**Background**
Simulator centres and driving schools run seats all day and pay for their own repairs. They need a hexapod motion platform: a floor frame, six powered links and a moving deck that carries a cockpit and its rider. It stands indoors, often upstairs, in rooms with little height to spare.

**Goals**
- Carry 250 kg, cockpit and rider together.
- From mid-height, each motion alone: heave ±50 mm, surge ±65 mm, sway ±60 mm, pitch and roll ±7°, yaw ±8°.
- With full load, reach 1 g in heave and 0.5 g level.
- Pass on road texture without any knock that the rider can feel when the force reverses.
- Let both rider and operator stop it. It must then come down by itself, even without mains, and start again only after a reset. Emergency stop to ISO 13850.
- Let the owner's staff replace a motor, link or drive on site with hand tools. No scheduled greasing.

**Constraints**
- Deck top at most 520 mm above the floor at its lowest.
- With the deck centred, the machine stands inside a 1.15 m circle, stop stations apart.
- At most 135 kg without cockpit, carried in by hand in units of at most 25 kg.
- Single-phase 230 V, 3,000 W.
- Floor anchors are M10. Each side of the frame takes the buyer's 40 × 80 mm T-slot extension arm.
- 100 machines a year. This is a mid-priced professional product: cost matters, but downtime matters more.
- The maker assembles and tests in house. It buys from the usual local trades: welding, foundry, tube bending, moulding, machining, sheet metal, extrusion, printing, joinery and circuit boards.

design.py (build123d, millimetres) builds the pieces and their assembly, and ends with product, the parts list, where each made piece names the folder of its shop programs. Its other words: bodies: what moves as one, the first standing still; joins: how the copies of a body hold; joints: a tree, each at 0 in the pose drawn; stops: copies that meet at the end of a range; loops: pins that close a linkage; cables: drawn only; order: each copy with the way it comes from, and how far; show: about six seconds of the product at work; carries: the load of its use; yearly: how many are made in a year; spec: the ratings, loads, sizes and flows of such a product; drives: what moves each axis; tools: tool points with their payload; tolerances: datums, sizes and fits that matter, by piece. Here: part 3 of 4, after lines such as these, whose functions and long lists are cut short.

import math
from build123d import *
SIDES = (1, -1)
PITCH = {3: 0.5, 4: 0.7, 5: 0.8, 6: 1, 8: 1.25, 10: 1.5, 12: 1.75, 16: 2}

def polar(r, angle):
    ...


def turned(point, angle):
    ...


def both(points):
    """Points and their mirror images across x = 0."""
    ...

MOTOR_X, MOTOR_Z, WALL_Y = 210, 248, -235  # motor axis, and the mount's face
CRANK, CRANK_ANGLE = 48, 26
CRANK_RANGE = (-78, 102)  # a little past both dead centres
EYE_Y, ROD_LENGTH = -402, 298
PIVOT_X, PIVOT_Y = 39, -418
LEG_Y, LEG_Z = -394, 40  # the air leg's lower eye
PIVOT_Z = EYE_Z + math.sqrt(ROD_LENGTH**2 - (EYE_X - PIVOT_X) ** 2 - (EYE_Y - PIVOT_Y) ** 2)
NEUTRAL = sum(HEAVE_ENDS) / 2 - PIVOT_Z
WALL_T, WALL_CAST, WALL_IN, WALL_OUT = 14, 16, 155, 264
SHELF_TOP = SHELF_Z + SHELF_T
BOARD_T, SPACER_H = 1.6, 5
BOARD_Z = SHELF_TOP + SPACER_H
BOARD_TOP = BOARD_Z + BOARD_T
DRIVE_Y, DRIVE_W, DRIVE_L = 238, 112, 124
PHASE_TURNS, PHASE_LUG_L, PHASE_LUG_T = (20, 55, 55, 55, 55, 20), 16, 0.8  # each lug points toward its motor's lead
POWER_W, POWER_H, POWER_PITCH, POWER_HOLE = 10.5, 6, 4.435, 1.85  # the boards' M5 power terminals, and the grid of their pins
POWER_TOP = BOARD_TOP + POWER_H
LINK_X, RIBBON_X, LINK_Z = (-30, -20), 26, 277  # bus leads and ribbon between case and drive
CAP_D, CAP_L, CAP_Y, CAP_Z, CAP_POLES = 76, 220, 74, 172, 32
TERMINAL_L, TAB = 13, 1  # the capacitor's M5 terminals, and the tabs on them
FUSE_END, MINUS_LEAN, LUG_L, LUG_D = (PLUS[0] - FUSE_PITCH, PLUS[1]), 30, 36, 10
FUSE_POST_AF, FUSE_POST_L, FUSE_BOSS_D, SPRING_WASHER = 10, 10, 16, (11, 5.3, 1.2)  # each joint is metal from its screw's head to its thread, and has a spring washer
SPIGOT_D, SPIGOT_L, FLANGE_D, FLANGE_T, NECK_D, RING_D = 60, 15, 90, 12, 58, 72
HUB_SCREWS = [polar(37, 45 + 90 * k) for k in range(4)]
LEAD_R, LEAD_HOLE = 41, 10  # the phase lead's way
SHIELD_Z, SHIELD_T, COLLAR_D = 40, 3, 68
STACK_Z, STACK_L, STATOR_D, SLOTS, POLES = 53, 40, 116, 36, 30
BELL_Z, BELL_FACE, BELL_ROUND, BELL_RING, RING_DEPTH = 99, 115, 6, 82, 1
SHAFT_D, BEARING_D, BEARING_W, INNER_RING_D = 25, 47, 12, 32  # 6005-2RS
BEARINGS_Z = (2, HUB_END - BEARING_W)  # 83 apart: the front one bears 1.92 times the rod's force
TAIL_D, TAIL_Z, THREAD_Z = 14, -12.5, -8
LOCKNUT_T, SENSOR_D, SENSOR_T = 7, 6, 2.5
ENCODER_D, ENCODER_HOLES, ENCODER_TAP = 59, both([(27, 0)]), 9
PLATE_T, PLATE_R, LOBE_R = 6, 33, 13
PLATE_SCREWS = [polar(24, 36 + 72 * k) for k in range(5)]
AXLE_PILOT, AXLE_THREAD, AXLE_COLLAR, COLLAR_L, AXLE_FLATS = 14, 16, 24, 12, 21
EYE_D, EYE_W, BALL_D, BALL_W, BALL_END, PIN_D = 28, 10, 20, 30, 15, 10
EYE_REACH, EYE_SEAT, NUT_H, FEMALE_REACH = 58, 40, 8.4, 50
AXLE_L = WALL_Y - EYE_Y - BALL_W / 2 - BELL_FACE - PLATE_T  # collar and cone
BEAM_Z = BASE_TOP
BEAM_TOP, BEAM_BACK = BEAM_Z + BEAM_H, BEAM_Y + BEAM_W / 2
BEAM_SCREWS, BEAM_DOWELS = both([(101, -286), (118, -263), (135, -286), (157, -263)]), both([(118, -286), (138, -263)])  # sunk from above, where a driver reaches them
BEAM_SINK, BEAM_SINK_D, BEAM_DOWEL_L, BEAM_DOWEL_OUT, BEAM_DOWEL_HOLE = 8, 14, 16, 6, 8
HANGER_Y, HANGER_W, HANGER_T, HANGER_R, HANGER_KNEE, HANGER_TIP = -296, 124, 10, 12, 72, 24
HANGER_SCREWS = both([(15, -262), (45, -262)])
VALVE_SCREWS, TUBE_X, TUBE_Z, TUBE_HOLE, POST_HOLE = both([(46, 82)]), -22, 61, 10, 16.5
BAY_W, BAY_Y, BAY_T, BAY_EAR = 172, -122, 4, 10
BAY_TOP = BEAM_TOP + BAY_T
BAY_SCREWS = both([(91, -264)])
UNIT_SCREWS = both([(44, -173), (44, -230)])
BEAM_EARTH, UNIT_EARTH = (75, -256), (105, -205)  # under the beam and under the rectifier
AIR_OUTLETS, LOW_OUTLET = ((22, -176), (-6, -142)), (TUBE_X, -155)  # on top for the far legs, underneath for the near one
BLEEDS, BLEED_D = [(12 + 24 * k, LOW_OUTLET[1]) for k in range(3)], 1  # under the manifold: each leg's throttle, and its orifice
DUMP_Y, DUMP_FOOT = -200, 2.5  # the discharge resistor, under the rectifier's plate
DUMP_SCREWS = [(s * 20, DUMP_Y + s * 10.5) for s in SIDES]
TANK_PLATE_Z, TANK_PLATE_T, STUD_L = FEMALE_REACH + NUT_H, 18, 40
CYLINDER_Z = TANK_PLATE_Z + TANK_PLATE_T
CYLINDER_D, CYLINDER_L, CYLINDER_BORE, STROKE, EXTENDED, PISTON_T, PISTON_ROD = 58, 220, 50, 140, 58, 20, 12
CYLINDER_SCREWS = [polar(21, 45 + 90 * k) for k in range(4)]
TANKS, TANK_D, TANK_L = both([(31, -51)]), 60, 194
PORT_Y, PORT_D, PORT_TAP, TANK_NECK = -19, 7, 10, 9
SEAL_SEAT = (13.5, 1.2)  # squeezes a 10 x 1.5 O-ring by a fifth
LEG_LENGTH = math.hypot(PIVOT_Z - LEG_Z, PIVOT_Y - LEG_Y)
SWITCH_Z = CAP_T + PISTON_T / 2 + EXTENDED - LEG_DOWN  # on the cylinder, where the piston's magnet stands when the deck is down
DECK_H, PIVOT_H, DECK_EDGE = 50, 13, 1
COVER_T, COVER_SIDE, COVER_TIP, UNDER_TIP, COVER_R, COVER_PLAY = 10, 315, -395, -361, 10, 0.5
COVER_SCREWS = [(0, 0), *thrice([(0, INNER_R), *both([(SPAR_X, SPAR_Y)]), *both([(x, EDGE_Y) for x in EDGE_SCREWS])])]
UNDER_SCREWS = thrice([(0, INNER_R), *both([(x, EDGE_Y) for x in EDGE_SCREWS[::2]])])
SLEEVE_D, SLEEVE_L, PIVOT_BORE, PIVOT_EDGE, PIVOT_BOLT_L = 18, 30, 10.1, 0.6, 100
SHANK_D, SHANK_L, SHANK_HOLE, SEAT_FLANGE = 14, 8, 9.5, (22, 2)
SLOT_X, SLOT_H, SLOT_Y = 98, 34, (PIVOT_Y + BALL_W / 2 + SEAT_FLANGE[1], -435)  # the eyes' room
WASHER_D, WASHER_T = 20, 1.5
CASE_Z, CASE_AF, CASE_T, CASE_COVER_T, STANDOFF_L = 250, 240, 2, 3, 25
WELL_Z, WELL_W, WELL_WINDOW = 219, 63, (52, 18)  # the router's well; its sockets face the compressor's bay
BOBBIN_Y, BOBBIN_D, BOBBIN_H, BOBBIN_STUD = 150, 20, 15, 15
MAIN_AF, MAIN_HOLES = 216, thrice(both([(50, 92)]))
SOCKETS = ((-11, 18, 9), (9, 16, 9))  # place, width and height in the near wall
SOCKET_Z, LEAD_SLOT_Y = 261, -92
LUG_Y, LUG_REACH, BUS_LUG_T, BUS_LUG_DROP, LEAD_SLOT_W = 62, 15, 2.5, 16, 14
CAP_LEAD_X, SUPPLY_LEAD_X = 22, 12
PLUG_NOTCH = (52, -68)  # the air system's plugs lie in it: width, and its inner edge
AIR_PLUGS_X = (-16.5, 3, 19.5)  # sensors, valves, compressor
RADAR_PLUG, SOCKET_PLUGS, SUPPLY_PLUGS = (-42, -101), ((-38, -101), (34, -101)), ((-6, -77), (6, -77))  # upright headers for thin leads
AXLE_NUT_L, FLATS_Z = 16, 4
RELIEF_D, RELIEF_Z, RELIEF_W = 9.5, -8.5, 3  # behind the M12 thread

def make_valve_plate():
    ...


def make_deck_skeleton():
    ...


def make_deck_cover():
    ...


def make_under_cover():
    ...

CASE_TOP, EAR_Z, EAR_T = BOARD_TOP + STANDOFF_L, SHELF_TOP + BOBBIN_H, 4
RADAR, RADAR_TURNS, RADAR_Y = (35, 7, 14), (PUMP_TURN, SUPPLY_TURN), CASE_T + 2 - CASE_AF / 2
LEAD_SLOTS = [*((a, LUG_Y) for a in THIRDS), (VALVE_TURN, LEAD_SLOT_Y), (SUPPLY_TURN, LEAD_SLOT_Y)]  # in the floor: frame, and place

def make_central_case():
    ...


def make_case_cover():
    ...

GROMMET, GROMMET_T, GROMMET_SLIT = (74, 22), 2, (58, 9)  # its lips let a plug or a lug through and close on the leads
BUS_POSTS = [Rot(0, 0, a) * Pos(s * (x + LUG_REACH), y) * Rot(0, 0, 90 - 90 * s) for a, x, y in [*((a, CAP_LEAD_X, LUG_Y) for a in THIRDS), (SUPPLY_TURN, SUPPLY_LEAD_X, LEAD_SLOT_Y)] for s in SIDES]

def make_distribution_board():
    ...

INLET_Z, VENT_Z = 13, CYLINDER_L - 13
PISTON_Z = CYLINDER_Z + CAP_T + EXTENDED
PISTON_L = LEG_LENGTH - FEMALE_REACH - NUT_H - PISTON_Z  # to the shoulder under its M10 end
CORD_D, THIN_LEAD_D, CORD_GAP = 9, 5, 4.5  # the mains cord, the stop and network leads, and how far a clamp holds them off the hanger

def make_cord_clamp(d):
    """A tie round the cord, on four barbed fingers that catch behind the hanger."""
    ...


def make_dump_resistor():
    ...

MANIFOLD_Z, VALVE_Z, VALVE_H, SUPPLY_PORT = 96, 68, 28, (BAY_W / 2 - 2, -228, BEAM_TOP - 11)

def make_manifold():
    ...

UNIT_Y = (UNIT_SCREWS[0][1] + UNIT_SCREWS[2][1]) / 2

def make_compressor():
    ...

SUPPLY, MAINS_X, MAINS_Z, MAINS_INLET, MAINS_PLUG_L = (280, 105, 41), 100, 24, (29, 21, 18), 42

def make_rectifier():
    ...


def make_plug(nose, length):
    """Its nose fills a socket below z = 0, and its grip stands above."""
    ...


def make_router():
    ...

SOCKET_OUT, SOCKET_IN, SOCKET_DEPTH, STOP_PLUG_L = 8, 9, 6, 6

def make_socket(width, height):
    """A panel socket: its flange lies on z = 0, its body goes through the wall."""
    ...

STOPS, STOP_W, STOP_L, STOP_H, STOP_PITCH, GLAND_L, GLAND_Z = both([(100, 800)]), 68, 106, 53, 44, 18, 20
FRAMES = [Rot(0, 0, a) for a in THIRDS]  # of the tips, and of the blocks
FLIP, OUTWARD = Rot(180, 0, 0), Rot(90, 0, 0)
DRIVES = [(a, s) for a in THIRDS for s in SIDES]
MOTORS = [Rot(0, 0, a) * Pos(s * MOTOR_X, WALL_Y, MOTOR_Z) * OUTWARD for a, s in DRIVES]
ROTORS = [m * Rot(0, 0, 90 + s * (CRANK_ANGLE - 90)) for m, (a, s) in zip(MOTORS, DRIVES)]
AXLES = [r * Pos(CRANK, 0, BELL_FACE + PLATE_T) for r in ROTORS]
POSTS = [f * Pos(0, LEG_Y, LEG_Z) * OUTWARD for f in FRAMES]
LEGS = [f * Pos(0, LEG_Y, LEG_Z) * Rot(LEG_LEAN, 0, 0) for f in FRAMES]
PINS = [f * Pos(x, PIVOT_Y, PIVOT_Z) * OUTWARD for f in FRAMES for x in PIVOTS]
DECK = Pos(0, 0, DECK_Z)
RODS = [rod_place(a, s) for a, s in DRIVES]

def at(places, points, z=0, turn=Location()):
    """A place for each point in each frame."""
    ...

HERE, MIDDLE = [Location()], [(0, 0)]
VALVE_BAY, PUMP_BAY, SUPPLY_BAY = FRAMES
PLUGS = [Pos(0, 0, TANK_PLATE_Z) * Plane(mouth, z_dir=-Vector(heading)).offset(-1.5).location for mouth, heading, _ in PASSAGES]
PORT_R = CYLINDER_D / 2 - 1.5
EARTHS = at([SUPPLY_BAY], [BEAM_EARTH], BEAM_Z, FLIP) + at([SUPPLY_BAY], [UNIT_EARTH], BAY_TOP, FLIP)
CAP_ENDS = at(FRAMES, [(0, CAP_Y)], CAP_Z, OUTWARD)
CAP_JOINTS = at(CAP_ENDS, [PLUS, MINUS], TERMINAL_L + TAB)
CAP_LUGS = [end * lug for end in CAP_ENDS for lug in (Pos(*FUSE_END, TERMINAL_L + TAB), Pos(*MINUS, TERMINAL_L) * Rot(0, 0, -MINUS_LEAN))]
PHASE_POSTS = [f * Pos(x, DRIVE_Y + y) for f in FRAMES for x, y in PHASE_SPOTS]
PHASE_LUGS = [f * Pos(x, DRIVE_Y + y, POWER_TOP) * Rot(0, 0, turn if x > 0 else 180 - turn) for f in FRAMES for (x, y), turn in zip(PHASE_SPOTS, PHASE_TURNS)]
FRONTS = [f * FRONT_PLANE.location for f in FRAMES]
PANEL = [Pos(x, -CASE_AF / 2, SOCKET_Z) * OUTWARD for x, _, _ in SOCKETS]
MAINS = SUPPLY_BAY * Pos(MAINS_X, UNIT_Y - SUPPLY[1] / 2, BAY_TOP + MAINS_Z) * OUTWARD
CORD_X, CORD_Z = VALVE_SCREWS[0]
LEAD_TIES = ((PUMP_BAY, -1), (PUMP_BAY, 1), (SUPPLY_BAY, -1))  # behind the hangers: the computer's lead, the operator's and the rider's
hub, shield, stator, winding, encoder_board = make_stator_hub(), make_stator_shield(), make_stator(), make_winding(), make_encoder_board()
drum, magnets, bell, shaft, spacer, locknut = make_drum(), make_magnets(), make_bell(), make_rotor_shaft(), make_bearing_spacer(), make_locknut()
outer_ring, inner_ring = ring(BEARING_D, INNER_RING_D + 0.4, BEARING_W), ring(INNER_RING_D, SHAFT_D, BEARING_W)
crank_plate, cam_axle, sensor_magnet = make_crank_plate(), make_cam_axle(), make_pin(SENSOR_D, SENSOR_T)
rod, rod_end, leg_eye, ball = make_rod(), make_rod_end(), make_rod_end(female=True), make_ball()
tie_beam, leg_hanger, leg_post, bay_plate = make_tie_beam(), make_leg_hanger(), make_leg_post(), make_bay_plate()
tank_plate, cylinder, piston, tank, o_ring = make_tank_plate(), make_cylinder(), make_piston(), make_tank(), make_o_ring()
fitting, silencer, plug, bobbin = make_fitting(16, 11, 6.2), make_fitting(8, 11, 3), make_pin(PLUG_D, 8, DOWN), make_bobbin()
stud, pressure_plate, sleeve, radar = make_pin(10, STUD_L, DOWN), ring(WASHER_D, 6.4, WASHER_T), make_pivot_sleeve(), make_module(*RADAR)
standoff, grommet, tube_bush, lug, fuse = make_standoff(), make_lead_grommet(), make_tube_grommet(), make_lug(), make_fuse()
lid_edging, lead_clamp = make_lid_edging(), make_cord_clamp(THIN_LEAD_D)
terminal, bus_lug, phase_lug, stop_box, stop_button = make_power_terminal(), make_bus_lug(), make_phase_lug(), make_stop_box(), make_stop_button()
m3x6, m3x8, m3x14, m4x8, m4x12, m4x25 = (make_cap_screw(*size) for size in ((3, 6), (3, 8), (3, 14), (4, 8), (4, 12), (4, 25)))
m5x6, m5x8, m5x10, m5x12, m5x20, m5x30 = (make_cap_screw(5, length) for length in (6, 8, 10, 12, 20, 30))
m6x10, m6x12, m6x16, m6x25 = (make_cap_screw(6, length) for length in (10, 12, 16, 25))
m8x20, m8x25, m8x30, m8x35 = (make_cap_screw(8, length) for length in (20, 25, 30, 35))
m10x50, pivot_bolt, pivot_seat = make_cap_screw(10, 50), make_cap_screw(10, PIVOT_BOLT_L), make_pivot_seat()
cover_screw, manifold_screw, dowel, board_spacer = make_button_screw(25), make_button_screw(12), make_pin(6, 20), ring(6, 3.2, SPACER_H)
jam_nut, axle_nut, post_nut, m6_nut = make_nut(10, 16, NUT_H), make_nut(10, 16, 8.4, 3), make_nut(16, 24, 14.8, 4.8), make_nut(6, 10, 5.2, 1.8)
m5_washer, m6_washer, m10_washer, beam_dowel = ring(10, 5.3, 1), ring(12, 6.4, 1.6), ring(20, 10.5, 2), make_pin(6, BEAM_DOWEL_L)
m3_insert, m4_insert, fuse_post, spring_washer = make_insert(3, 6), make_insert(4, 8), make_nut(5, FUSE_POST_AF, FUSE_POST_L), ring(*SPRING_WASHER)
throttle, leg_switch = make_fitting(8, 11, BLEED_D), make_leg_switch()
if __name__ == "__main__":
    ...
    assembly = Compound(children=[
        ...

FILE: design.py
        *[p * m6x25 for p in at(MOTORS, HUB_SCREWS, -WALL_T, FLIP)],  # Hub screw
        *[p * shield for p in at(MOTORS, MIDDLE, SHIELD_Z)],  # Stator shield
        *[p * stator for p in at(MOTORS, MIDDLE, STACK_Z)],  # Stator
        *[p * winding for p in at(MOTORS, MIDDLE, STACK_Z)],  # Winding
        *[p * Pos(0, 0, z) * outer_ring for p in MOTORS for z in BEARINGS_Z],  # Bearing outer ring
        *[p * Pos(0, 0, z) * inner_ring for p in ROTORS for z in BEARINGS_Z],  # Bearing inner ring
        *[p * spacer for p in at(ROTORS, MIDDLE, BEARINGS_Z[0] + BEARING_W)],  # Bearing spacer
        *[p * encoder_board for p in at(MOTORS, MIDDLE, -SPIGOT_L - BOARD_T)],  # Encoder board
        *[p * m3x6 for p in at(MOTORS, ENCODER_HOLES, -SPIGOT_L - BOARD_T, FLIP)],  # Encoder screw
        *[p * bell for p in ROTORS],  # Bell
        *[p * drum for p in ROTORS],  # Drum
        *[p * magnets for p in at(ROTORS, MIDDLE, STACK_Z - 1)],  # Magnets
        *[p * shaft for p in ROTORS],  # Rotor shaft
        *[p * sensor_magnet for p in at(ROTORS, MIDDLE, TAIL_Z)],  # Encoder magnet
        *[p * locknut for p in at(ROTORS, MIDDLE, BEARINGS_Z[0] - LOCKNUT_T)],  # Locknut
        *[p * crank_plate for p in at(ROTORS, MIDDLE, BELL_FACE)],  # Crank plate
        *[p * m5x20 for p in at(ROTORS, PLATE_SCREWS, BELL_FACE + PLATE_T)],  # Plate screw
        *[p * cam_axle for p in AXLES],  # Cam axle
        *[p * m10_washer for p in at(AXLES, MIDDLE, AXLE_L + BALL_W)],  # Axle washer
        *[p * axle_nut for p in at(AXLES, MIDDLE, AXLE_L + BALL_W + 2)],  # Axle nut
        *[p * rod for p in at(RODS, MIDDLE, EYE_SEAT)],  # Rod
        *[p * rod_end for p in at(RODS, MIDDLE, 0, Rot(0, 180, 0)) + at(RODS, MIDDLE, ROD_LENGTH)],  # Rod end
        *[p * ball for p in at(AXLES, MIDDLE, AXLE_L + BALL_W / 2) + [p for k, p in enumerate(PINS) if k % 3 != 1]],  # Ball
        *[p * jam_nut for p in at(RODS, MIDDLE, EYE_SEAT - NUT_H) + at(RODS, MIDDLE, ROD_LENGTH - EYE_SEAT)],  # Jam nut
        *[p * jam_nut for p in at(LEGS, MIDDLE, FEMALE_REACH) + at(LEGS, MIDDLE, PISTON_Z + PISTON_L)],  # Leg nut
        *[p * stud for p in at(LEGS, MIDDLE, CYLINDER_Z - 2)],  # Leg stud
        *[p * tie_beam for p in at(FRAMES, MIDDLE, BEAM_Z)],  # Tie beam
        *[p * m8x30 for p in at(FRAMES, BEAM_SCREWS, BEAM_TOP - BEAM_SINK)],  # Beam screw
        *[p * leg_hanger for p in FRAMES],  # Leg hanger
        *[p * m8x25 for p in at(FRAMES, HANGER_SCREWS, BEAM_Z - HANGER_T, FLIP)],  # Hanger screw
        *[p * leg_post for p in at(FRAMES, [(0, HANGER_Y)], LEG_Z, OUTWARD)],  # Leg post
        *[p * post_nut for p in at(FRAMES, [(0, HANGER_Y + HANGER_T)], LEG_Z, Rot(-90, 0, 0))],  # Post nut
        *[p * m10_washer for p in at(POSTS, MIDDLE, BALL_W / 2)],  # Post washer
        *[p * m10x50 for p in at(POSTS, MIDDLE, BALL_W / 2 + 2)],  # Post bolt
        *[p * tube_bush for p in at(FRAMES, both([(TUBE_X, HANGER_Y)]), TUBE_Z, OUTWARD)],  # Tube grommet
        *[p * tank_plate for p in at(LEGS, MIDDLE, TANK_PLATE_Z)],  # Tank plate
        *[p * q * plug for p in LEGS for q in PLUGS],  # Passage plug
        *[p * o_ring for p in at(LEGS, [(0, PORT_Y), *TANKS], CYLINDER_Z - SEAL_SEAT[1] / 2)],  # Port seal
        *[p * cylinder for p in at(LEGS, MIDDLE, CYLINDER_Z)],  # Cylinder
        *[p * piston for p in at(LEGS, MIDDLE, PISTON_Z)],  # Piston rod
        *[p * leg_switch for p in at(LEGS, MIDDLE, CYLINDER_Z + SWITCH_Z)],  # Leg switch
        *[p * m5x30 for p in at(LEGS, CYLINDER_SCREWS, TANK_PLATE_Z, FLIP)],  # Cylinder screw
        # The end caps' screws come fitted in the cylinders, and are listed apart
        *[p * m4x12 for p in at(LEGS, [polar(18, 45 + 90 * k) for k in range(4)], CYLINDER_Z + CYLINDER_L - 4)],  # End cap screw
        *[p * Pos(s * PORT_R, 0, CYLINDER_Z + VENT_Z) * Rot(0, 90 * s, 0) * silencer for p in LEGS for s in SIDES],  # Silencer
        *[p * tank for p in at(LEGS, TANKS, CYLINDER_Z)],  # Tank
        *[p * fitting for p in at(LEGS, [(0, PORT_R)], CYLINDER_Z + INLET_Z, Rot(-90, 0, 0)) + at(HERE, AIR_OUTLETS, BEAM_TOP) + at(HERE, [LOW_OUTLET], MANIFOLD_Z, FLIP)],  # Air fitting
        Pos(SUPPLY_PORT) * Rot(0, 90, 0) * fitting,  # Supply fitting-1
        *[p * throttle for p in at(HERE, BLEEDS, MANIFOLD_Z, FLIP)],  # Bleed throttle
        *[p * leg_eye for p in at(LEGS, MIDDLE, 0, Rot(0, 180, 0)) + at(LEGS, MIDDLE, LEG_LENGTH)],  # Leg eye
        *[p * ball for p in POSTS + PINS[1::3]],  # Leg ball
        Pos(0, 0, BEAM_TOP) * make_valve_plate(),  # Valve plate-1
        *[p * bay_plate for p in at(FRAMES[1:], MIDDLE, BEAM_TOP)],  # Bay plate
        *[p * m6x16 for p in at(FRAMES, BAY_SCREWS, BAY_TOP)],  # Bay screw
        VALVE_BAY * make_manifold(),  # Valve manifold-1
        *[p * manifold_screw for p in at(HERE, UNIT_SCREWS[:2], BAY_TOP)],  # Manifold screw
        *[Pos(x, HANGER_Y, z) * OUTWARD * m8x20 for x, z in VALVE_SCREWS],  # Valve screw
        *[p * bobbin for p in at(FRAMES, [(0, BOBBIN_Y)], SHELF_TOP) + at([PUMP_BAY], UNIT_SCREWS, BAY_TOP + BOBBIN_H, FLIP)],  # Rubber mount
        PUMP_BAY * Pos(0, 0, BAY_TOP + BOBBIN_H) * make_compressor(),  # Compressor-1
        *[p * m6_nut for p in at([PUMP_BAY], UNIT_SCREWS, BAY_TOP + BOBBIN_H + 4)],  # Compressor nut
        SUPPLY_BAY * Pos(0, 0, BAY_TOP) * make_rectifier(),  # Rectifier-1
        *[p * m6x10 for p in at(FRAMES[1:], UNIT_SCREWS, BEAM_TOP, FLIP)],  # Unit screw
        MAINS * make_plug(MAINS_INLET, MAINS_PLUG_L),  # Mains plug-1
        SUPPLY_BAY * Pos(CORD_X, HANGER_Y, CORD_Z) * OUTWARD * make_cord_clamp(CORD_D),  # Cord clamp-1
        *[bay * Pos(s * CORD_X, HANGER_Y + HANGER_T, CORD_Z) * Rot(-90, 0, 90) * lead_clamp for bay, s in LEAD_TIES],  # Lead clamp
        SUPPLY_BAY * Pos(0, DUMP_Y, BEAM_TOP) * FLIP * make_dump_resistor(),  # Discharge resistor-1
        *[p * m3x6 for p in at([SUPPLY_BAY], DUMP_SCREWS, BEAM_TOP - DUMP_FOOT, FLIP)],  # Resistor screw
        *[p * m5_washer for p in EARTHS],  # Earth lug
        *[p * m5x8 for p in at(EARTHS, MIDDLE, TAB)],  # Earth screw
        Location() * make_central_case(),  # Central case-1
        *[Rot(0, 0, a) * Pos(0, y, CASE_Z - GROMMET_T) * grommet for a, y in LEAD_SLOTS],  # Lead grommet
        *[p * m6x12 for p in at(FRAMES, [(0, BOBBIN_Y)], EAR_Z + EAR_T)],  # Case screw
        *[p * m3_insert for p in at(HERE, MAIN_HOLES, BOARD_Z)],  # Case insert
        PUMP_BAY * Pos(0, 0, WELL_Z + CASE_T) * make_router(),  # Router-1
        *[Rot(0, 0, a) * Pos(0, RADAR_Y + RADAR[1] / 2, CASE_Z + CASE_T) * radar for a in RADAR_TURNS],  # Radar
        PANEL[0] * make_socket(*SOCKETS[0][1:]),  # Remote stop socket-1
        PANEL[0] * Pos(0, 0, SOCKET_OUT) * make_plug((SOCKETS[0][1] - 4, SOCKETS[0][2] - 4, SOCKET_DEPTH), STOP_PLUG_L),  # Stop plug-1
        PANEL[1] * make_socket(*SOCKETS[1][1:]),  # Service socket-1
        Pos(0, 0, BOARD_Z) * make_distribution_board(),  # Distribution board-1
        *[p * bus_lug for p in at(BUS_POSTS, MIDDLE, POWER_TOP)],  # Bus lug
        *[p * m5x8 for p in at(BUS_POSTS, MIDDLE, POWER_TOP + BUS_LUG_T)],  # Bus screw
        *[p * standoff for p in at(HERE, MAIN_HOLES, BOARD_TOP)],  # Standoff
        Pos(0, 0, CASE_TOP) * make_case_cover(),  # Case cover-1
        *[p * m3x8 for p in at(HERE, MAIN_HOLES, CASE_TOP + CASE_COVER_T)],  # Case cover screw
        *[p * stop_box for p in at(HERE, STOPS)],  # Stop box
        *[p * Pos(0, STOP_PITCH / 2) * stop_button for p in at(HERE, STOPS, STOP_H)],  # Stop button
        DECK * make_deck_skeleton(),  # Deck skeleton-1
        *[p * sleeve for p in at(PINS, MIDDLE, BALL_W / 2)],  # Pivot sleeve
        *[p * pivot_seat for p in at(PINS, MIDDLE, -BALL_W / 2)],  # Pivot seat
        *[p * pivot_bolt for p in at(PINS, MIDDLE, BALL_W / 2 + SLEEVE_L)],  # Pivot bolt
        DECK * Pos(0, 0, DECK_H - COVER_T) * make_deck_cover(),  # Deck cover-1
        DECK * make_under_cover(),  # Under cover-1
        *[p * pressure_plate for p in at([DECK], COVER_SCREWS, DECK_H) + at([DECK], UNDER_SCREWS, -WASHER_T)],  # Pressure plate
        *[p * cover_screw for p in at([DECK], COVER_SCREWS, DECK_H + WASHER_T) + at([DECK], UNDER_SCREWS, -WASHER_T, FLIP)],  # Cover screw
    ])


# ---------------------------------------------------------------- product

def some(name, first, count=1):
    return [f"{name}-{first + k}" for k in range(count)]


def share(name, k, count=1):
    """The copies of a piece that belong to the k-th motor, block or leg."""
    return some(name, k * count + 1, count)


def spot(place, x=0, y=0, z=0):
    return list((place * Pos(x, y, z)).position)


def way(place, x=0, y=0, z=1):
    return [b - a for a, b in zip(spot(place), spot(place, x, y, z))]


def made(folder, material, finish):
    return {"folder": folder, "material": material, "finish": finish}


def bought(name, finish, grams=None, material=None, threads=None):
    extra = {"grams": grams, "material": material, "threads": threads}
    return {"bought": name, "finish": finish, **{key: value for key, value in extra.items() if value}}


def thread(male, d, start, end, pitch=None):
    return {"male": male, "d": d, "pitch": pitch or PITCH[d], "from": list(start), "to": list(end)}


def tapped(d, points, z0, z1, pitch=None):
    return [thread(False, d, (x, y, z0), (x, y, z1), pitch) for x, y in points]


# The A356 castings come heat treated to T6 before they are machined; their steps leave that out
BLACK, BRIGHT, ALLOY, CAST, WROUGHT = "blackened steel", "zinc steel", "aluminium", "aluminium A356", "aluminium 6061-T6"
MOTOR = "frameless outer-rotor motor 132 mm, 36 slots, 30 magnets, 53.3 V, 13.5 rpm/V, 56 A peak, 0.12 ohm and 0.4 mH a phase"
AIR_CYLINDER = "low-friction air cylinder 50 x 140, 10 bar, with a magnetic piston and a port in its base"
MALE_END, FEMALE_END = (f"rod end M10 {kind}, 10 bore, lined, 26 degree ball" for kind in ("male", "female"))
STOP = "emergency stop station 68 x 106 x 53, 40 mm mushroom with 2 NC, reset button with 1 NO, 24 V 3 A"
PORT_THREAD = [thread(True, 10, (0, 0, 0), (0, 0, -6), 1)]
# Cam axles, leg studs, and all screws that go into metal but the terminals' and the earth's, are set in threadlocker; the joins leave that out
# Tightening, N m: post nut 120, cam axle 70, locknut and axle nut 40, pivot bolt 30, post bolt and beam screw 20, rail screw 15, plate screw 8, terminals 2.
SCREWS = {"Rail screw": "M8x35", "Mount screw": "M6x25", "Cradle screw": "M5x20", "Clamp screw": "M4x25", "Drive screw": "M3x14", "Lid screw": "M4x8", "Hub screw": "M6x25",
          "Encoder screw": "M3x6", "Plate screw": "M5x20", "Hanger screw": "M8x25", "Post bolt": "M10x50", "Cylinder screw": "M5x30", "End cap screw": "M4x12", "Bay screw": "M6x16",
          "Valve screw": "M8x20", "Unit screw": "M6x10", "Case screw": "M6x12", "Case cover screw": "M3x8", "Pivot bolt": f"M10x{PIVOT_BOLT_L}", "Block cover screw": "M6x12", "Resistor screw": "M3x6"}
BRIGHT_SCREWS = {"Beam screw": "M8x30", "Terminal screw": "M5x10", "Fuse screw": "M5x12", "Bus screw": "M5x8", "Phase screw": "M5x6", "Earth screw": "M5x8"}
pieces = {
    "Foot": made("foot", "rubber NR", "#3a3a3c rubber"),
    "Foot rail": made("foot_rail", "aluminium 6063-T6", "#4a4a4c paint"),
    "Isolator": made("isolator", "rubber NR", "black rubber"),
    "Rail sleeve": made("rail_sleeve", "free-cutting steel 11SMnPb30", BRIGHT),
    "Block base": made("block_base", CAST, ALLOY),
    "Motor mount": made("motor_mount", CAST, ALLOY),
    "Block lid": made("block_lid", "aluminium 5052-H32", ALLOY),
    "Block cover": made("block_cover", "ABS", "#58585a plastic"),
    "Capacitor cradle": made("capacitor_cradle", "ASA", "#6e6e6c plastic"),
    "Fuse holder": made("fuse_holder", "PA12", "#6e6e6c plastic"),
    "Terminal cover": made("terminal_cover", "PA12", "#6e6e6c plastic"),
    "Drive board": made("drive_board", "FR4", "green"),
    "Stator hub": made("stator_hub", WROUGHT, ALLOY),
    "Stator shield": made("stator_shield", "aluminium 5052-H32", "#24252b paint"),
    "Bearing spacer": made("bearing_spacer", "steel C45", "steel"),
    "Encoder board": made("encoder_board", "FR4", "green"),
    "Bell": made("bell", CAST, "#18181a paint"),
    "Drum": made("drum", "structural steel S355", "#2c2d33 paint"),
    "Rotor shaft": {**made("rotor_shaft", "stainless steel 303", "stainless steel"), "threads": [thread(True, SHAFT_D, (0, 0, THREAD_Z), (0, 0, BEARINGS_Z[0]), 1.5)]},
    "Crank plate": made("crank_plate", "stainless steel 304", "stainless steel"),
    "Cam axle": {**made("cam_axle", "alloy steel 42CrMo4", BRIGHT), "threads": [thread(True, 12, (0, 0, -PLATE_T - AXLE_THREAD), (0, 0, RELIEF_Z)),
                                                                               thread(True, PIN_D, (0, 0, AXLE_L + BALL_W + AXLE_NUT_L), (0, 0, AXLE_L + BALL_W))]},
    "Rod": made("rod", WROUGHT, "#1c1d24 paint"),
    "Tie beam": made("tie_beam", WROUGHT, ALLOY),
    "Leg hanger": made("leg_hanger", "mild steel S235", BRIGHT),
    "Leg post": made("leg_post", "steel C45", BRIGHT),
    "Tank plate": made("tank_plate", WROUGHT, ALLOY),
    "Valve plate": made("valve_plate", "aluminium 5052-H32", ALLOY),
    "Bay plate": made("bay_plate", "aluminium 5052-H32", ALLOY),
    "Central case": made("central_case", "PA12", "#464646 plastic"),  # the powder is a flame-retardant grade, here and on the capacitors
    "Case cover": made("case_cover", "ABS V0", "#464646 plastic"),
    "Lead grommet": made("lead_grommet", "rubber EPDM", "black rubber"),
    "Distribution board": made("distribution_board", "FR4", "green"),
    "Deck skeleton": made("deck_skeleton", CAST, ALLOY),
    "Deck cover": made("deck_cover", "plywood", "#48484b paint"),
    "Under cover": made("under_cover", "plywood", "#48484b paint"),
    "Pivot sleeve": made("pivot_sleeve", "steel C45", BRIGHT),
    "Pivot seat": made("pivot_seat", "steel C45", BRIGHT),
    **{name: bought("ISO4762 " + size, BLACK) for name, size in SCREWS.items()},
    **{name: bought("ISO4762 " + size, BRIGHT) for name, size in BRIGHT_SCREWS.items()},
    "Terminal cover screw": bought("TAPPING 2.9x9.5", BRIGHT),
    "Pressure plate": bought("large washer 6.4 x 20 x 1.5, A2", "stainless steel", 3.3, "stainless steel"),
    "Cover screw": bought("ISO7380 M6x25", BLACK),
    "Manifold screw": bought("ISO7380 M6x12", BRIGHT),
    "Passage plug": bought("ISO4026 M8x8", BRIGHT),  # set in thread sealant
    "Rail washer": bought("washer DIN 440, 9 x 28 x 3", BRIGHT, 13, "steel"),
    "Block cover washer": bought("ISO7089 M6", BRIGHT),
    "Axle washer": bought("ISO7089 M10", BRIGHT),
    "Post washer": bought("ISO7089 M10", BRIGHT),  # keeps the eye, should its ball come out
    "Cradle washer": bought("ISO7089 M5", BRIGHT),
    "Rail bush": bought("shouldered rubber bush 12 x 16, flange 28 x 3", "black rubber", 2.2, "rubber"),
    "Rail strip": bought("closure strip for strut channel, cut to 122", "#4a4a4c plastic", 8, "PVC"),
    "Lid cap": bought("snap-in blanking plug for a 50 hole", "#c4c4c4 plastic", 3.5, "PA6"),
    "Lid edging": bought("rubber edge channel for 1.5 sheet, cut to 85", "black rubber", 1, "rubber"),
    "Lead clamp": bought("push-mount cable tie for a 9 hole, narrow", "black plastic", 1.2, "PA6"),
    "Cord clamp": bought("push-mount cable tie for a 9 hole", "black plastic", 1.5, "PA6"),
    "Tube grommet": bought("snap bushing 10 x 6.4", "black plastic", 0.5, "PA6"),
    "Axle nut": bought("ISO7040 M10", BRIGHT),
    "Jam nut": bought("ISO4032 M10", BRIGHT),
    "Leg nut": bought("ISO4032 M10", BRIGHT),
    "Leg stud": bought("ROD M10x40", BRIGHT),
    "Post nut": bought("ISO7040 M16", BRIGHT),
    "Compressor nut": bought("ISO7040 M6", BRIGHT),
    "Dowel": bought("ISO2338 6x20", "steel"),
    "Beam dowel": bought("ISO2338 6x16", "steel"),
    "Clamp insert": bought("INSERT M4x8", "brass"),
    "Fuse post": bought("hexagon spacer M5 x 10, 10 across flats, tapped through, tinned brass", "tin", 6, "brass", tapped(5, MIDDLE, FUSE_POST_L, 0)),
    "Terminal washer": bought("conical spring washer DIN 6796, 5.3 x 11 x 1.2", BRIGHT, 0.7, "steel"),
    "Case insert": bought("INSERT M3x6", "brass"),
    "Port seal": bought("ORING 10x1.5", "black rubber"),
    "Encoder magnet": bought("MAGNET 6x2.5", "nickel"),  # magnetised across its diameter
    "Bearing outer ring": bought("BEARING 6005", "steel"),
    "Bearing inner ring": bought("BEARING 6005", "steel"),
    "Gap pad": bought("thermal gap filler, two-part silicone, 21 ml", "#8090b0 rubber", 50, "silicone"),
    "Board spacer": bought("spacer 3.2 x 6 x 5", "white plastic", 0.2, "PA6"),
    "Standoff": bought("hexagon standoff M3 x 25, male and female", "brass", 5, "brass", [thread(True, 3, (0, 0, 0), (0, 0, -6)), *tapped(3, MIDDLE, STANDOFF_L, STANDOFF_L - 8)]),
    "Channel nut": bought("strut channel nut M8", BRIGHT, 35, "steel", tapped(8, MIDDLE, 0, -8)),
    "Locknut": bought("shaft locknut KM5 M25x1.5, self-locking", "steel", 25, "steel", tapped(SHAFT_D, MIDDLE, 0, LOCKNUT_T, 1.5)),
    "Stator": bought(MOTOR, "steel", 1550, "steel"),
    "Winding": bought(MOTOR, "copper", 650, "copper"),
    "Magnets": bought("rotor magnet set, 30 NdFeB bars 42 x 10.5 x 3.4 in a spacing sleeve", "nickel", 340, "steel"),
    "Rod end": bought(MALE_END, BRIGHT, 50, "steel", [thread(True, 10, (0, 0, -22), (0, 0, -EYE_REACH))]),
    "Ball": bought(MALE_END, BRIGHT, 28, "steel"),
    "Leg eye": bought(FEMALE_END, BRIGHT, 55, "steel", tapped(10, MIDDLE, -FEMALE_REACH, -30)),
    "Leg ball": bought(FEMALE_END, BRIGHT, 28, "steel"),
    "Cylinder": bought(AIR_CYLINDER, ALLOY, 620, ALLOY, tapped(5, CYLINDER_SCREWS, 0, 14) + tapped(4, [polar(18, 45 + 90 * k) for k in range(4)], CYLINDER_L - 4, CYLINDER_L - 18)
                       + [thread(False, 10, (*polar(PORT_R, a), z), (*polar(PORT_R - 7, a), z), 1) for z, a in ((INLET_Z, 90), (VENT_Z, 0), (VENT_Z, 180))]),
    "Piston rod": bought(AIR_CYLINDER, "stainless steel", 300, "steel", [thread(True, 10, (0, 0, PISTON_L), (0, 0, PISTON_L + 24))]),
    "Tank": bought("air reservoir 0.4 l, 10 bar, M10x1 neck", ALLOY, 260, ALLOY, [thread(True, 10, (0, 0, 0), (0, 0, -TANK_NECK), 1)]),
    "Leg switch": bought("reed switch for a 50 mm air cylinder, with lead, to glue on", "black plastic", 10, "PA6"),
    "Silencer": bought("sintered silencer M10x1", "brass", 8, "brass", PORT_THREAD),
    "Air fitting": bought("push-in fitting M10x1 for 6 mm tube", "nickel", 12, "brass", PORT_THREAD),
    "Supply fitting": bought("push-in check valve M10x1 for 6 mm tube", "brass", 12, "brass", PORT_THREAD),
    "Bleed throttle": bought("fixed throttle M10x1, 1.0 orifice, with silencer", "brass", 9, "brass", PORT_THREAD),
    "Valve manifold": bought("ten-station valve manifold 12 V 2 W: three fill and three vent valves normally closed, three bleed valves and an unloader normally open, "
                             "with three pressure sensors, inputs for three cylinder switches, a pressure switch and a 7 bar relief valve", ALLOY, 1900, ALLOY,
                             tapped(6, UNIT_SCREWS[:2], BEAM_TOP, BEAM_TOP - 14) + tapped(10, AIR_OUTLETS, BEAM_TOP, BEAM_TOP - 8, 1) + tapped(10, [LOW_OUTLET, *BLEEDS], MANIFOLD_Z, MANIFOLD_Z + 8, 1)
                             + [thread(False, 8, (x, HANGER_Y + HANGER_T, z), (x, HANGER_Y + HANGER_T + 16, z)) for x, z in VALVE_SCREWS]
                             + [thread(False, 10, SUPPLY_PORT, (SUPPLY_PORT[0] - 8, *SUPPLY_PORT[1:]), 1)]),
    "Compressor": bought("oil-free piston compressor 48 V 150 W, 8 bar, with thermal cut-out", "#3c3c3e paint", 2200, "steel"),
    "Rubber mount": bought("rubber bobbin mount 20 x 15, M6 male and female", "black rubber", 15, "rubber", [thread(True, 6, (0, 0, 0), (0, 0, -BOBBIN_STUD)), *tapped(6, MIDDLE, BOBBIN_H, BOBBIN_H - 9)]),
    "Rectifier": bought("power supply 100-290 V AC to 53.3 V 3000 W, at least 91% efficient, current limit set to 50 A, with fan, soft start, 12 V auxiliary output, fused C20 inlet and switch", BRIGHT, 2000, "steel",
                        tapped(6, UNIT_SCREWS, 0, 9) + tapped(5, [UNIT_EARTH], 0, 9)),
    "Mains plug": bought("mains cord 3 x 1.5 mm2, 16 A, with IEC 60320 C19 plug", "black plastic", 45, "PVC"),
    "Discharge resistor": bought("aluminium-housed resistor 100 ohm 50 W", ALLOY, 30, ALLOY),
    # Each capacitor has a 10k bleeder across its terminals, which is left off
    "Capacitor": bought("electrolytic capacitor 0.47 F 63 V, 76 x 220, screw terminals and safety vent", "#8a8a86 plastic", 1400, ALLOY, tapped(5, both([(CAP_POLES / 2, 0)]), -TERMINAL_L, 9.5 - TERMINAL_L)),
    "Capacitor fuse": bought("bolted fuse BS 88 100LET, 100 A 150 V DC, breaks 25 kA", "white plastic", 25, "copper"),
    "Capacitor lug": bought("insulated cable lug 25 mm2, M5", "black plastic", 12, "copper"),
    "Bus lug": bought("right-angled cable lug 25 mm2, M5", "tin", 14, "copper"),
    "Phase lug": bought("ring terminal 4 mm2, M5", "tin", 1.5, "copper"),
    "Power terminal": bought("solder-in board terminal M5, 85 A", "tin", 4.5, "brass", tapped(5, MIDDLE, POWER_H, 0)),
    "Earth lug": bought("ring terminal 2.5 mm2 M5, on a toothed washer", BRIGHT, 0.6, "copper"),
    "Router": bought("wireless router and switch 5 V 2 W", "white plastic", 45, "ABS"),
    "Radar": bought("24 GHz presence radar module 5 V 0.4 W", "blue plastic", 3, "FR4"),
    "Remote stop socket": bought("panel terminal socket, 6 poles, 12 V, keyed", "#7cc88a plastic", 4, "PA6"),
    "Stop plug": bought("terminal plug, 6 poles, keyed", "#7cc88a plastic", 3, "PA6"),
    "Service socket": bought("panel socket XT30, 60 V 15 A, for a shorting plug behind the discharge resistor", "#e6dc8c plastic", 4, "PA6"),
    "Stop box": bought(STOP, "yellow plastic", 190, "PC"),
    "Stop button": bought(STOP, "red plastic", 20, "PC"),
}
pieces["Bell"]["threads"] = tapped(12, [(CRANK, 0)], BELL_FACE, BELL_Z)

bodies = {"frame": ["Foot-1"], "deck": ["Deck skeleton-1", "Deck cover-1", "Under cover-1", *some("Ball", 7, 6), *some("Leg ball", 4, 3), *some("Pivot sleeve", 1, 9), *some("Pivot seat", 1, 9),
                                        *some("Pivot bolt", 1, 9), *some("Pressure plate", 1, len(COVER_SCREWS + UNDER_SCREWS)), *some("Cover screw", 1, len(COVER_SCREWS + UNDER_SCREWS))]}
joints, loops, joins, drives = [], [], [], []
EYE_TILT, LEG_TILT = 25.5, 19  # any set of crank angles asks 25.3 and 18.2 at most
EYE_RANGE = {"tilt": [-22, 22], "lean": [-22, 22], "turn": [-125, 125]}
TORQUE_CONSTANT = 60 / (2 * math.pi * 13.5)  # N m an ampere, at 13.5 rpm a volt
for k, (a, s) in enumerate(DRIVES):
    n = k + 1
    bodies[f"crank {n}"] = [*(f"{name}-{n}" for name in ("Bell", "Drum", "Magnets", "Rotor shaft", "Encoder magnet", "Locknut", "Bearing spacer", "Crank plate", "Cam axle", "Axle washer", "Axle nut", "Ball")),
                            *share("Bearing inner ring", k, 2), *share("Plate screw", k, 5)]
    bodies[f"rod {n}"] = [f"Rod-{n}", f"Rod end-{n}", f"Rod end-{n + 6}", f"Jam nut-{n}", f"Jam nut-{n + 6}"]
    joints.append({"name": f"motor {n}", "type": "hinge", "on": "frame", "moves": f"crank {n}", "at": spot(MOTORS[k], z=STACK_Z), "axis": way(MOTORS[k], z=s), "range": list(CRANK_RANGE)})
    lower, upper = spot(RODS[k]), spot(RODS[k], z=ROD_LENGTH)
    if k == 0:
        joints += [{"name": "lower eye 1", "type": "ball", "on": "crank 1", "moves": "rod 1", "at": lower, "axis": way(MOTORS[0]), "range": EYE_RANGE},
                   {"name": "upper eye 1", "type": "ball", "on": "rod 1", "moves": "deck", "at": upper, "axis": way(RODS[0]), "range": [-EYE_TILT, EYE_TILT]}]
    else:
        joints.append({"name": f"upper eye {n}", "type": "ball", "on": "deck", "moves": f"rod {n}", "at": upper, "axis": way(RODS[k]), "range": [-EYE_TILT, EYE_TILT]})
        loops.append({"between": [f"crank {n}", f"rod {n}"], "type": "ball", "at": lower, "axis": way(MOTORS[k])})
    joins += [[f"Stator shield-{n}", f"Stator hub-{n}", "glue"], [f"Stator-{n}", f"Stator hub-{n}", "glue"], [f"Drum-{n}", f"Bell-{n}", "press"],  # with retaining compound as well
              [f"Magnets-{n}", f"Drum-{n}", "glue"], [f"Encoder magnet-{n}", f"Rotor shaft-{n}", "glue"],
              *([r, f"Stator hub-{n}", "press"] for r in share("Bearing outer ring", k, 2))]
    drives.append({"joint": f"motor {n}", "by": [f"Stator-{n}", f"Magnets-{n}"], "rated": round(20 * TORQUE_CONSTANT, 1), "peak": round(56 * TORQUE_CONSTANT, 1), "speed": 4317, "brake": False})

for k in range(3):
    n = k + 1
    bodies[f"air leg {n}"] = [f"Tank plate-{n}", f"Leg eye-{n}", f"Leg nut-{n}", f"Leg stud-{n}", f"Cylinder-{n}", *share("Port seal", k, 3), f"Leg switch-{n}", f"Air fitting-{n}", *share("Passage plug", k, 3), *share("Tank", k, 2),
                              *share("Silencer", k, 2), *share("Cylinder screw", k, 4), *share("End cap screw", k, 4)]
    bodies[f"piston {n}"] = [f"Piston rod-{n}", f"Leg eye-{n + 3}", f"Leg nut-{n + 3}"]
    joints += [{"name": f"leg eye {n}", "type": "ball", "on": "frame", "moves": f"air leg {n}", "at": spot(LEGS[k]), "axis": way(LEGS[k]), "range": [-LEG_TILT, LEG_TILT]},
               {"name": f"leg stroke {n}", "type": "slide", "on": f"air leg {n}", "moves": f"piston {n}", "at": spot(LEGS[k], z=CYLINDER_Z + CYLINDER_L), "axis": way(LEGS[k]), "range": [-EXTENDED, STROKE - EXTENDED]}]
    loops.append({"between": [f"piston {n}", "deck"], "type": "ball", "at": spot(LEGS[k], z=LEG_LENGTH), "axis": way(PINS[3 * k])})
    joins += [[f"Foot rail-{n}", f"Foot-{n}", "glue"], *([d, f"Block base-{n}", "press"] for d in share("Dowel", k, 2) + share("Beam dowel", k, 4)),
              *([strip, f"Foot rail-{n}", "snap"] for strip in share("Rail strip", k, 2)), [f"Lid cap-{n}", f"Block lid-{n}", "snap"],
              *([edging, f"Block lid-{n}", "glue"] for edging in share("Lid edging", k, 2)), [f"Fuse holder-{n}", f"Capacitor-{n}", "glue"],
              *([post, f"Drive board-{n}", "solder"] for post in share("Power terminal", k, 6)),
              [f"Fuse post-{n}", f"Fuse holder-{n}", "glue"], [f"Clamp insert-{n}", f"Capacitor cradle-{n}", "press"],  # the insert is knurled, and set hot
              [f"Capacitor-{n}", f"Capacitor cradle-{n}", "clamp"], [f"Gap pad-{n}", f"Motor mount-{n}", "glue"], *([bush, f"Leg hanger-{n}", "snap"] for bush in share("Tube grommet", k, 2)),
              [f"Leg switch-{n}", f"Cylinder-{n}", "glue"]]
joins += [[i, "Central case-1", "press"] for i in some("Case insert", 1, 6)]  # knurled, and set hot
joins += [[name, "Central case-1", "glue"] for name in ("Router-1", "Radar-1", "Radar-2", "Remote stop socket-1", "Service socket-1", *some("Lead grommet", 1, len(LEAD_SLOTS)))]
BUS_TERMINALS = some("Power terminal", len(PHASE_POSTS) + 1, len(BUS_POSTS))
joins += [[post, "Distribution board-1", "solder"] for post in BUS_TERMINALS]
joins += [[seat, "Deck skeleton-1", "press"] for seat in some("Pivot seat", 1, len(PINS))]
joins += [["Mains plug-1", "Rectifier-1", "press"], ["Stop plug-1", "Remote stop socket-1", "press"], ["Cord clamp-1", "Leg hanger-3", "snap"]]
joins += [[clamp, f"Leg hanger-{n}", "snap"] for clamp, n in zip(some("Lead clamp", 1, 3), (2, 2, 3))]


def put(copies, source, travel=30):
    return {"put": [copies] if isinstance(copies, str) else copies, "from": list(source), "travel": travel}


def group(name, first, *steps):
    return {"group": name, "steps": [{"put": [first] if isinstance(first, str) else first}, *steps]}


ABOVE, BELOW = (0, 0, 1), (0, 0, -1)


def motor_group(k):
    n, out, back = k + 1, way(MOTORS[k]), way(MOTORS[k], z=-1)
    (rear_outer, front_outer), (rear_inner, front_inner) = share("Bearing outer ring", k, 2), share("Bearing inner ring", k, 2)
    return group(f"motor {n}", f"Stator hub-{n}", put(f"Stator shield-{n}", out, 65), put([f"Stator-{n}", f"Winding-{n}"], out, 60),
                 put([front_outer, front_inner], out, 20), put(f"Bearing spacer-{n}", back, 105), put([rear_outer, rear_inner], back, 35),
                 group(f"rotor {n}", f"Bell-{n}", put(f"Rotor shaft-{n}", back, 25), put(f"Encoder magnet-{n}", back, 10), put(f"Drum-{n}", back, 125), put(f"Magnets-{n}", back, 115),
                       put(f"Crank plate-{n}", out), put(f"Cam axle-{n}", out), put(share("Plate screw", k, 5), out)),
                 put(f"@rotor {n}", out, 120), put(f"Locknut-{n}", back, 25), put(f"Encoder board-{n}", back), put(share("Encoder screw", k, 2), back))


def block_steps(k):
    """The block is screwed to its foot while nothing stands over the rail screws; its motors and its drive follow."""
    n, motors, inward, front = k + 1, [2 * ((k + 1) % 3), 2 * ((k + 2) % 3) + 1], way(CAP_ENDS[k]), way(FRONTS[k])
    stand = group(f"block {n}", f"Block base-{n}", put(share("Dowel", k, 2) + share("Beam dowel", k, 4), ABOVE),
                  group(f"cradle {n}", f"Capacitor cradle-{n}", put(f"Clamp insert-{n}", BELOW)), put(f"@cradle {n}", ABOVE),
                  put(share("Cradle washer", k, 2), ABOVE, 60), put(share("Cradle screw", k, 2), ABOVE, 60),
                  group(f"capacitor {n}", f"Fuse holder-{n}", put(f"Fuse post-{n}", inward), put(f"Capacitor-{n}", way(CAP_ENDS[k], z=-1)), put(f"Capacitor fuse-{n}", inward),
                        put(share("Capacitor lug", k, 2), inward), put([*share("Terminal washer", k, 2), f"Terminal washer-{len(CAP_JOINTS) + n}"], inward),
                        put([*share("Terminal screw", k, 2), f"Fuse screw-{n}"], inward), put(f"Terminal cover-{n}", inward, 40), put(share("Terminal cover screw", k, 2), inward)),
                  put(f"@capacitor {n}", inward, 200), put(f"Clamp screw-{n}", ABOVE),
                  group(f"mount {n}", f"Motor mount-{n}", put(f"Block cover-{n}", front), put(f"Block cover washer-{n}", front), put(f"Block cover screw-{n}", front)),
                  put(f"@mount {n}", ABOVE, 110), put(share("Mount screw", k, 6), BELOW))
    heads = [step for m in motors for step in (motor_group(m), put(f"@motor {m + 1}", way(MOTORS[m]), 40), put(share("Hub screw", m, 4), way(MOTORS[m], z=-1), 260))]
    return [stand, put(f"@block {n}", ABOVE, 40), put(share("Rail bush", k, 2), ABOVE), put(share("Rail washer", k, 2), ABOVE), put(share("Rail screw", k, 2), ABOVE, 45), *heads,
            put([f"Gap pad-{n}", *share("Board spacer", k, 4)], ABOVE), group(f"drive {n}", f"Drive board-{n}", put(share("Power terminal", k, 6), ABOVE)), put(f"@drive {n}", ABOVE, 40),
            put(share("Drive screw", k, 4), ABOVE), put(share("Phase lug", k, 6), ABOVE), put(share("Phase screw", k, 6), ABOVE),
            group(f"lid {n}", f"Block lid-{n}", put(share("Lid edging", k, 2), BELOW, 35)), put(f"@lid {n}", ABOVE, 50), put(share("Lid screw", k, 5), ABOVE), put(f"Lid cap-{n}", ABOVE), put(f"Rubber mount-{n}", ABOVE)]


def beam_group(k):
    n, out, inward = k + 1, way(FRAMES[k], 0, -1, 0), way(FRAMES[k], 0, 1, 0)
    bay = ([put("Valve plate-1", ABOVE), put(share("Bay screw", 0, 2), ABOVE), put("Valve manifold-1", inward, 170), put(some("Valve screw", 1, 2), out), put(some("Manifold screw", 1, 2), ABOVE),
            put(some("Air fitting", 4, 2), ABOVE), put(["Air fitting-6", *some("Bleed throttle", 1, 3)], BELOW), put("Supply fitting-1", (1, 0, 0))],
           [put("Bay plate-1", ABOVE), put(share("Bay screw", 1, 2), ABOVE), put(some("Rubber mount", 4, 4), ABOVE), put(some("Unit screw", 1, 4), BELOW), put("Compressor-1", ABOVE),
            put(some("Compressor nut", 1, 4), ABOVE, 120), put(some("Lead clamp", 1, 2), inward, 50)],
           [put("Bay plate-2", ABOVE), put(share("Bay screw", 2, 2), ABOVE), put("Rectifier-1", ABOVE), put(some("Unit screw", 5, 4), BELOW),
            put(some("Earth lug", 1, 2), BELOW), put(some("Earth screw", 1, 2), BELOW), put("Discharge resistor-1", BELOW), put(some("Resistor screw", 1, 2), BELOW),
            put("Cord clamp-1", out), put("Lead clamp-3", inward, 50)])[k]
    return group(f"beam {n}", f"Tie beam-{n}", put(f"Leg hanger-{n}", BELOW), put(share("Hanger screw", k, 4), BELOW), put(share("Tube grommet", k, 2), out), put(f"Leg post-{n}", out), put(f"Post nut-{n}", inward), *bay)


def rod_group(k):
    n, up, down = k + 1, way(RODS[k]), way(RODS[k], z=-1)
    end = lambda m, side: [group(f"eye {m}", [f"Rod end-{m}", f"Ball-{m}"], put(f"Jam nut-{m}", side))]
    return group(f"rod {n}", f"Rod-{n}", *end(n, up), put(f"@eye {n}", down), *end(n + 6, down), put(f"@eye {n + 6}", up))


def leg_group(k):
    n, up, down = k + 1, way(LEGS[k]), way(LEGS[k], z=-1)
    return group(f"leg {n}", f"Tank plate-{n}", *(put(plug, way(LEGS[k] * place), 12) for plug, place in zip(share("Passage plug", k, 3), PLUGS)), put(share("Port seal", k, 3), up),
                 put([f"Cylinder-{n}", f"Piston rod-{n}"], up), put(share("Cylinder screw", k, 4), down, 35), put(share("End cap screw", k, 4), up),
                 *(put(name, way(LEGS[k], s, 0, 0), 12) for name, s in zip(share("Silencer", k, 2), SIDES)), put(f"Leg switch-{n}", way(LEGS[k], 0, 1, 0), 12), put(f"Air fitting-{n}", way(LEGS[k], 0, 1, 0), 12), put(share("Tank", k, 2), up, 15),
                 put(f"Leg stud-{n}", down), put(f"Leg nut-{n}", down), put([f"Leg eye-{n}", f"Leg ball-{n}"], down), put(f"Leg nut-{n + 3}", up), put([f"Leg eye-{n + 3}", f"Leg ball-{n + 3}"], up))


top, under = len(COVER_SCREWS), len(UNDER_SCREWS)
order = [{"put": some("Foot", 1, 3)}, put(some("Foot rail", 1, 3), ABOVE),
         *(put(nut, way(FRAMES[k], s, 0, 0), 170) for k in range(3) for nut, s in zip(share("Channel nut", k, 2), SIDES)),
         put(some("Rail strip", 1, 6), ABOVE), put(some("Rail sleeve", 1, 6), ABOVE), put(some("Isolator", 1, 6), ABOVE), *(step for k in range(3) for step in block_steps(k))]
for k in range(3):
    lift = [[0, 0, BEAM_DOWEL_OUT + 1], way(FRAMES[k], 0, -125, 0), [0, 0, 24], way(FRAMES[k], 0, -240, 0)]
    order += [beam_group(k), {"put": [f"@beam {k + 1}"], "path": lift}, put(share("Beam screw", k, len(BEAM_SCREWS)), ABOVE, 35)]
order += [group("case", "Central case-1", put(some("Case insert", 1, 6), ABOVE), put(some("Lead grommet", 1, len(LEAD_SLOTS)), BELOW, 40), put("Router-1", ABOVE, 90), put(some("Radar", 1, 2), ABOVE, 50),
                put(["Remote stop socket-1", "Service socket-1"], (0, -1, 0), 15)),
          put("@case", ABOVE, 130), put(some("Case screw", 1, 3), ABOVE), group("distribution", "Distribution board-1", put(BUS_TERMINALS, ABOVE)), put("@distribution", ABOVE, 40),
          put(some("Standoff", 1, 6), ABOVE, 40), put(some("Bus lug", 1, len(BUS_POSTS)), ABOVE, 40), put(some("Bus screw", 1, len(BUS_POSTS)), ABOVE),
          put("Case cover-1", ABOVE), put(some("Case cover screw", 1, 6), ABOVE), put("Stop plug-1", (0, -1, 0)), put("Mains plug-1", way(MAINS)),
          *(put([f"Stop box-{n}", f"Stop button-{n}"], ABOVE) for n in (1, 2))]
for k in range(6):
    order += [rod_group(k), put(f"@rod {k + 1}", way(MOTORS[k]), 60), put(f"Axle washer-{k + 1}", way(MOTORS[k])), put(f"Axle nut-{k + 1}", way(MOTORS[k]))]
for k in range(3):
    order += [leg_group(k), put(f"@leg {k + 1}", way(PINS[3 * k]), 100), put(f"Post washer-{k + 1}", way(PINS[3 * k])), put(f"Post bolt-{k + 1}", way(PINS[3 * k]), 55)]
seats = [{"put": share("Pivot seat", k, 3), "path": [way(PINS[3 * k], z=SHANK_L + 1), [0, 0, -SLOT_H]]} for k in range(3)]  # pressed home by a drift through the sleeve's hole
order += [group("deck", "Deck skeleton-1", *seats, put("Under cover-1", BELOW), put(some("Pressure plate", top + 1, under), BELOW), put(some("Cover screw", top + 1, under), BELOW),
                put("Deck cover-1", ABOVE), put(some("Pressure plate", 1, top), ABOVE), put(some("Cover screw", 1, top), ABOVE)), put("@deck", ABOVE, 60)]
for k in range(3):
    order += [put(share("Pivot sleeve", k, 3), way(PINS[3 * k]), 40), put(share("Pivot bolt", k, 3), way(PINS[3 * k]), PIVOT_BOLT_L + 15)]


DECK_RANGES = {"heave": (58.68, -58.68), "pitch": (8.09, -7.98), "roll": (8.68, -8.68), "surge": (82.74, -75.49), "sway": (71.92, -71.92), "yaw": (9.8, -9.8)}


def deck_pose(sway=0, surge=0, heave=0, pitch=0, roll=0, yaw=0, seconds=0.5):
    """The six crank angles that bring the deck to a pose, counted from mid-heave."""
    moved = Pos(sway, -surge, PIVOT_Z + NEUTRAL + heave) * Rot(pitch, roll, yaw)
    angles = {}
    for k, (a, s) in enumerate(DRIVES):
        x, y, z = turned(spot(moved, *turned((s * PIVOT_X, PIVOT_Y), a)), -a)
        u, v = s * x - MOTOR_X, z - MOTOR_Z
        reach = math.hypot(u, v)
        opening = math.acos((reach**2 + CRANK**2 - ROD_LENGTH**2 + (y - EYE_Y) ** 2) / (2 * reach * CRANK))
        angles[f"motor {k + 1}"] = round(math.degrees(math.atan2(v, u) - opening) - CRANK_ANGLE, 1)
    return {"move": angles, "seconds": seconds}


# Rails: mains 100-290 V, 16 A, by a clamped cord to the rectifier's fused and switched C20 inlet. A 2.5 mm2 earth lead joins its case to the frame, on screws of its own.
#   Bus 53.3 V, 50 A from the rectifier by 2 x 25 mm2 to the distribution board; from there 2 x 25 mm2 by a 100 A fuse to each 0.47 F capacitor,
#   and 2 x 6 mm2 by a 30 A fuse and XT60 plugs to each drive (60 A for the tenth of a second that a stroke lasts). Braking the full load lifts the bus to 57.3 V at most.
#   Every fuse on the bus is sand-filled and breaks 20 kA or more; the bank gives 10 at most.
#   12 V, 3 A from the distribution board's converter: valves, stop relays, bootstrap and standby supplies. 5 V, 2 A: controllers, router, radars. Each drive makes its own 12 V and 3.3 V from the bus.
#   12 V auxiliary from the rectifier: holds the mains relay. When that drops, it trips the stop and lays 100 ohm across the bus, which is under 10 V in four minutes.
# Each motor: three 4 mm2 PTFE phases in one glass sleeve from its drive's bridge (56 A peak, 20 A rated). Each encoder: a six-core SPI lead to the same drive.
# Each drive: a ten-way ribbon with CAN, the bootstrap supply, and a standby 12 V that keeps its low sides on if its fuse blows.
# Each stop station: a six-core lead for two stop channels and its reset button. Each channel has its own force-guided relay and its own timed one. The reset cores only work a relay on the board, and can't hold the stop on.
#   Either channel cuts valves and compressor at once: fill and vent valves shut, the air stays under the deck, and each leg bleeds through a 1 mm orifice, to half its pressure in 4 s.
#   After a stop the three leg switches, in series, work a relay on the board that opens the vent valves once the deck is down.
#   The drives meanwhile lower the deck to bottom dead centre. Either timed relay takes the bootstrap supply away after 2 s, whatever the controllers do, and all low sides turn on.
#   The shorted windings brake the cranks with 2 N m s/rad, 24 N m at most; a drive that trips or resets brakes in the same way. They only damp the deck, which the air carries down.
#   A rod then bears under 2.3 kN, even if the drives trip at the controllers' limits with full load, 1 m/s in heave and 0.5 m/s sideways.
#   Each drive caps its own cranks' speed, so that a controller's fault can't move the deck faster than 1 m/s.
#   It starts again only when a reset button is pressed and let go, after all four relays have dropped.
# Valves and pressure sensors: three leads from the distribution board. Compressor: a 3 A pair, chopped to 48 V, by way of the manifold's pressure switch.
# Router: a USB lead and a patch lead from the distribution board, and the computer's lead. Each radar: a four-core lead.
X, Y, Z = (1, 0, 0), (0, 1, 0), (0, 0, 1)
_X, _Y, _Z = (-1, 0, 0), (0, -1, 0), (0, 0, -1)
RED, DARK, BLUE = "#d23a32 plastic", "black plastic", "#78aaf0 plastic"
LUG_END, HEADER_Z = POWER_TOP - BUS_LUG_DROP, BOARD_TOP + 6


def run(place, *steps, body="frame"):
    return [[body, spot(place, *point), way(place, *Vector(heading).normalized())] for point, heading in steps]


def cable(d, finish, *runs):
    return {"d": d, "finish": finish, "through": [step for part in runs for step in part]}


def floor_run(place, x, d, start):
    """Out along the floor, between two feet."""
    return run(place, ((x, start, d / 2), _Y), ((x, -450, d / 2), _Y))


def tied_run(place, s):
    """Under a bay, through a tie behind the hanger, and out along the floor."""
    y = HANGER_Y + HANGER_T + CORD_GAP + THIN_LEAD_D / 2
    steps = [((s * 20, -150, CORD_Z), _Y), ((s * 20, -255, CORD_Z), _Y), *(((s * (CORD_X + u), y, CORD_Z), (s, 0, 0)) for u in (-5, 5)), ((s * 74, y - 6, 52), _Z)]
    return run(place, *steps) + floor_run(place, s * 55, THIN_LEAD_D, -345)


cables = []
PLUG_Z = BOARD_TOP + 3.5
link_run = lambda place, x: run(place, ((x, 100, PLUG_Z), Y), ((x, 118, LINK_Z), Y), ((x, 166, LINK_Z), Y), ((x, 184, PLUG_Z), Y))
for place, (a, s) in zip(MOTORS, DRIVES):
    block, fork = (a - 120 * s) % 360, run(place, ((0, LEAD_R, -20), _Z))
    cables += [cable(8, DARK, run(place, ((0, LEAD_R, STACK_Z - 5), _Z)), fork),
               cable(3, DARK, run(place, ((0, 6, -21), Y), ((0, 17, -21), Y), ((0, 28, -32), _Z)),
                     run(Rot(0, 0, block), ((s * 60.5, 266, PLUG_Z), _Y), ((s * 60.5, 226, PLUG_Z), _Y), ((s * 53, DRIVE_Y - 21, PLUG_Z - 1), (-s, 0, 0))))]
    first = 3 * DRIVES.index((block, s))
    cables += [cable(3.3, DARK, fork, run(lug_place, ((PHASE_LUG_L, 0, 2.5), _X))) for lug_place in PHASE_LUGS[first:first + 3]]
for k, place in enumerate(FRAMES):
    for lug_place, x, link, colour in zip(CAP_LUGS[2 * k:], (-CAP_LEAD_X, CAP_LEAD_X), LINK_X, (RED, DARK)):
        cables += [cable(9, colour, run(lug_place, ((0, LUG_L, TAB / 2), Y)), run(place, ((x, LUG_Y, CASE_Z), Z), ((x, LUG_Y, LUG_END), Z))), cable(5.5, colour, link_run(place, link))]
    cables.append(cable(1, "grey plastic", link_run(place, RIBBON_X)))
SUPPLY_BACK = UNIT_Y + SUPPLY[1] / 2
for x, colour in ((-SUPPLY_LEAD_X, RED), (SUPPLY_LEAD_X, DARK)):
    cables.append(cable(9, colour, run(SUPPLY_BAY, ((x, SUPPLY_BACK, BAY_TOP + 21), Y), ((x, LEAD_SLOT_Y, 215), Z), ((x, LEAD_SLOT_Y, LUG_END), Z))))
header_run = lambda x, y: run(SUPPLY_BAY, ((x / 2, y - 18, 225), Z), ((x / 2, y - 18, HEADER_Z), Z), ((x, y - 9, HEADER_Z + 9), Y), ((x, y, HEADER_Z), _Z))
cables.append(cable(3, DARK, run(SUPPLY_BAY, ((-3, SUPPLY_BACK, BAY_TOP + 33), Y)), header_run(*SUPPLY_PLUGS[0])))
for s in SIDES:
    cables.append(cable(2, DARK, run(SUPPLY_BAY, ((s * 35, DUMP_Y, BEAM_TOP - 8), (s, 0, 0)), ((s * 42, DUMP_Y + 12, BEAM_TOP - 12), Y), ((3 + s, BAY_Y + 4, BEAM_TOP - 10), Y)),
                        header_run(SUPPLY_PLUGS[1][0] + s, SUPPLY_PLUGS[1][1])))
cables.append(cable(4, "#8ab42c plastic", run(SUPPLY_BAY, ((BEAM_EARTH[0], BEAM_EARTH[1] + 5, BEAM_Z - 2), Y), ((UNIT_EARTH[0], UNIT_EARTH[1] - 5, BAY_TOP - 2), Y))))
cables.append(cable(CORD_D, DARK, run(MAINS, ((0, 0, MAINS_PLUG_L), Z)),
                    run(SUPPLY_BAY, ((76, -332, BAY_TOP + 4), (-1, 0, -0.8)), *(((CORD_X, HANGER_Y - CORD_GAP - CORD_D / 2, CORD_Z + s * 5), _Z) for s in SIDES)), floor_run(SUPPLY_BAY, CORD_X, CORD_D, -360)))
(sensors, valves, pump) = AIR_PLUGS_X
for start, x, colour in ((sensors - 2.5, -23, DARK), (sensors + 2.5, -17, RED), (valves, 1, RED), (pump - 2.5, 19, RED), (pump + 2.5, 25, DARK)):
    cables.append(cable(5, colour, run(VALVE_BAY, ((start, PLUG_NOTCH[1], PLUG_Z), _Y), ((x, LEAD_SLOT_Y, CASE_Z + CASE_T), _Z), ((x, LEAD_SLOT_Y, 138), _Z), ((x, BAY_Y - 2, 106), _Y))))
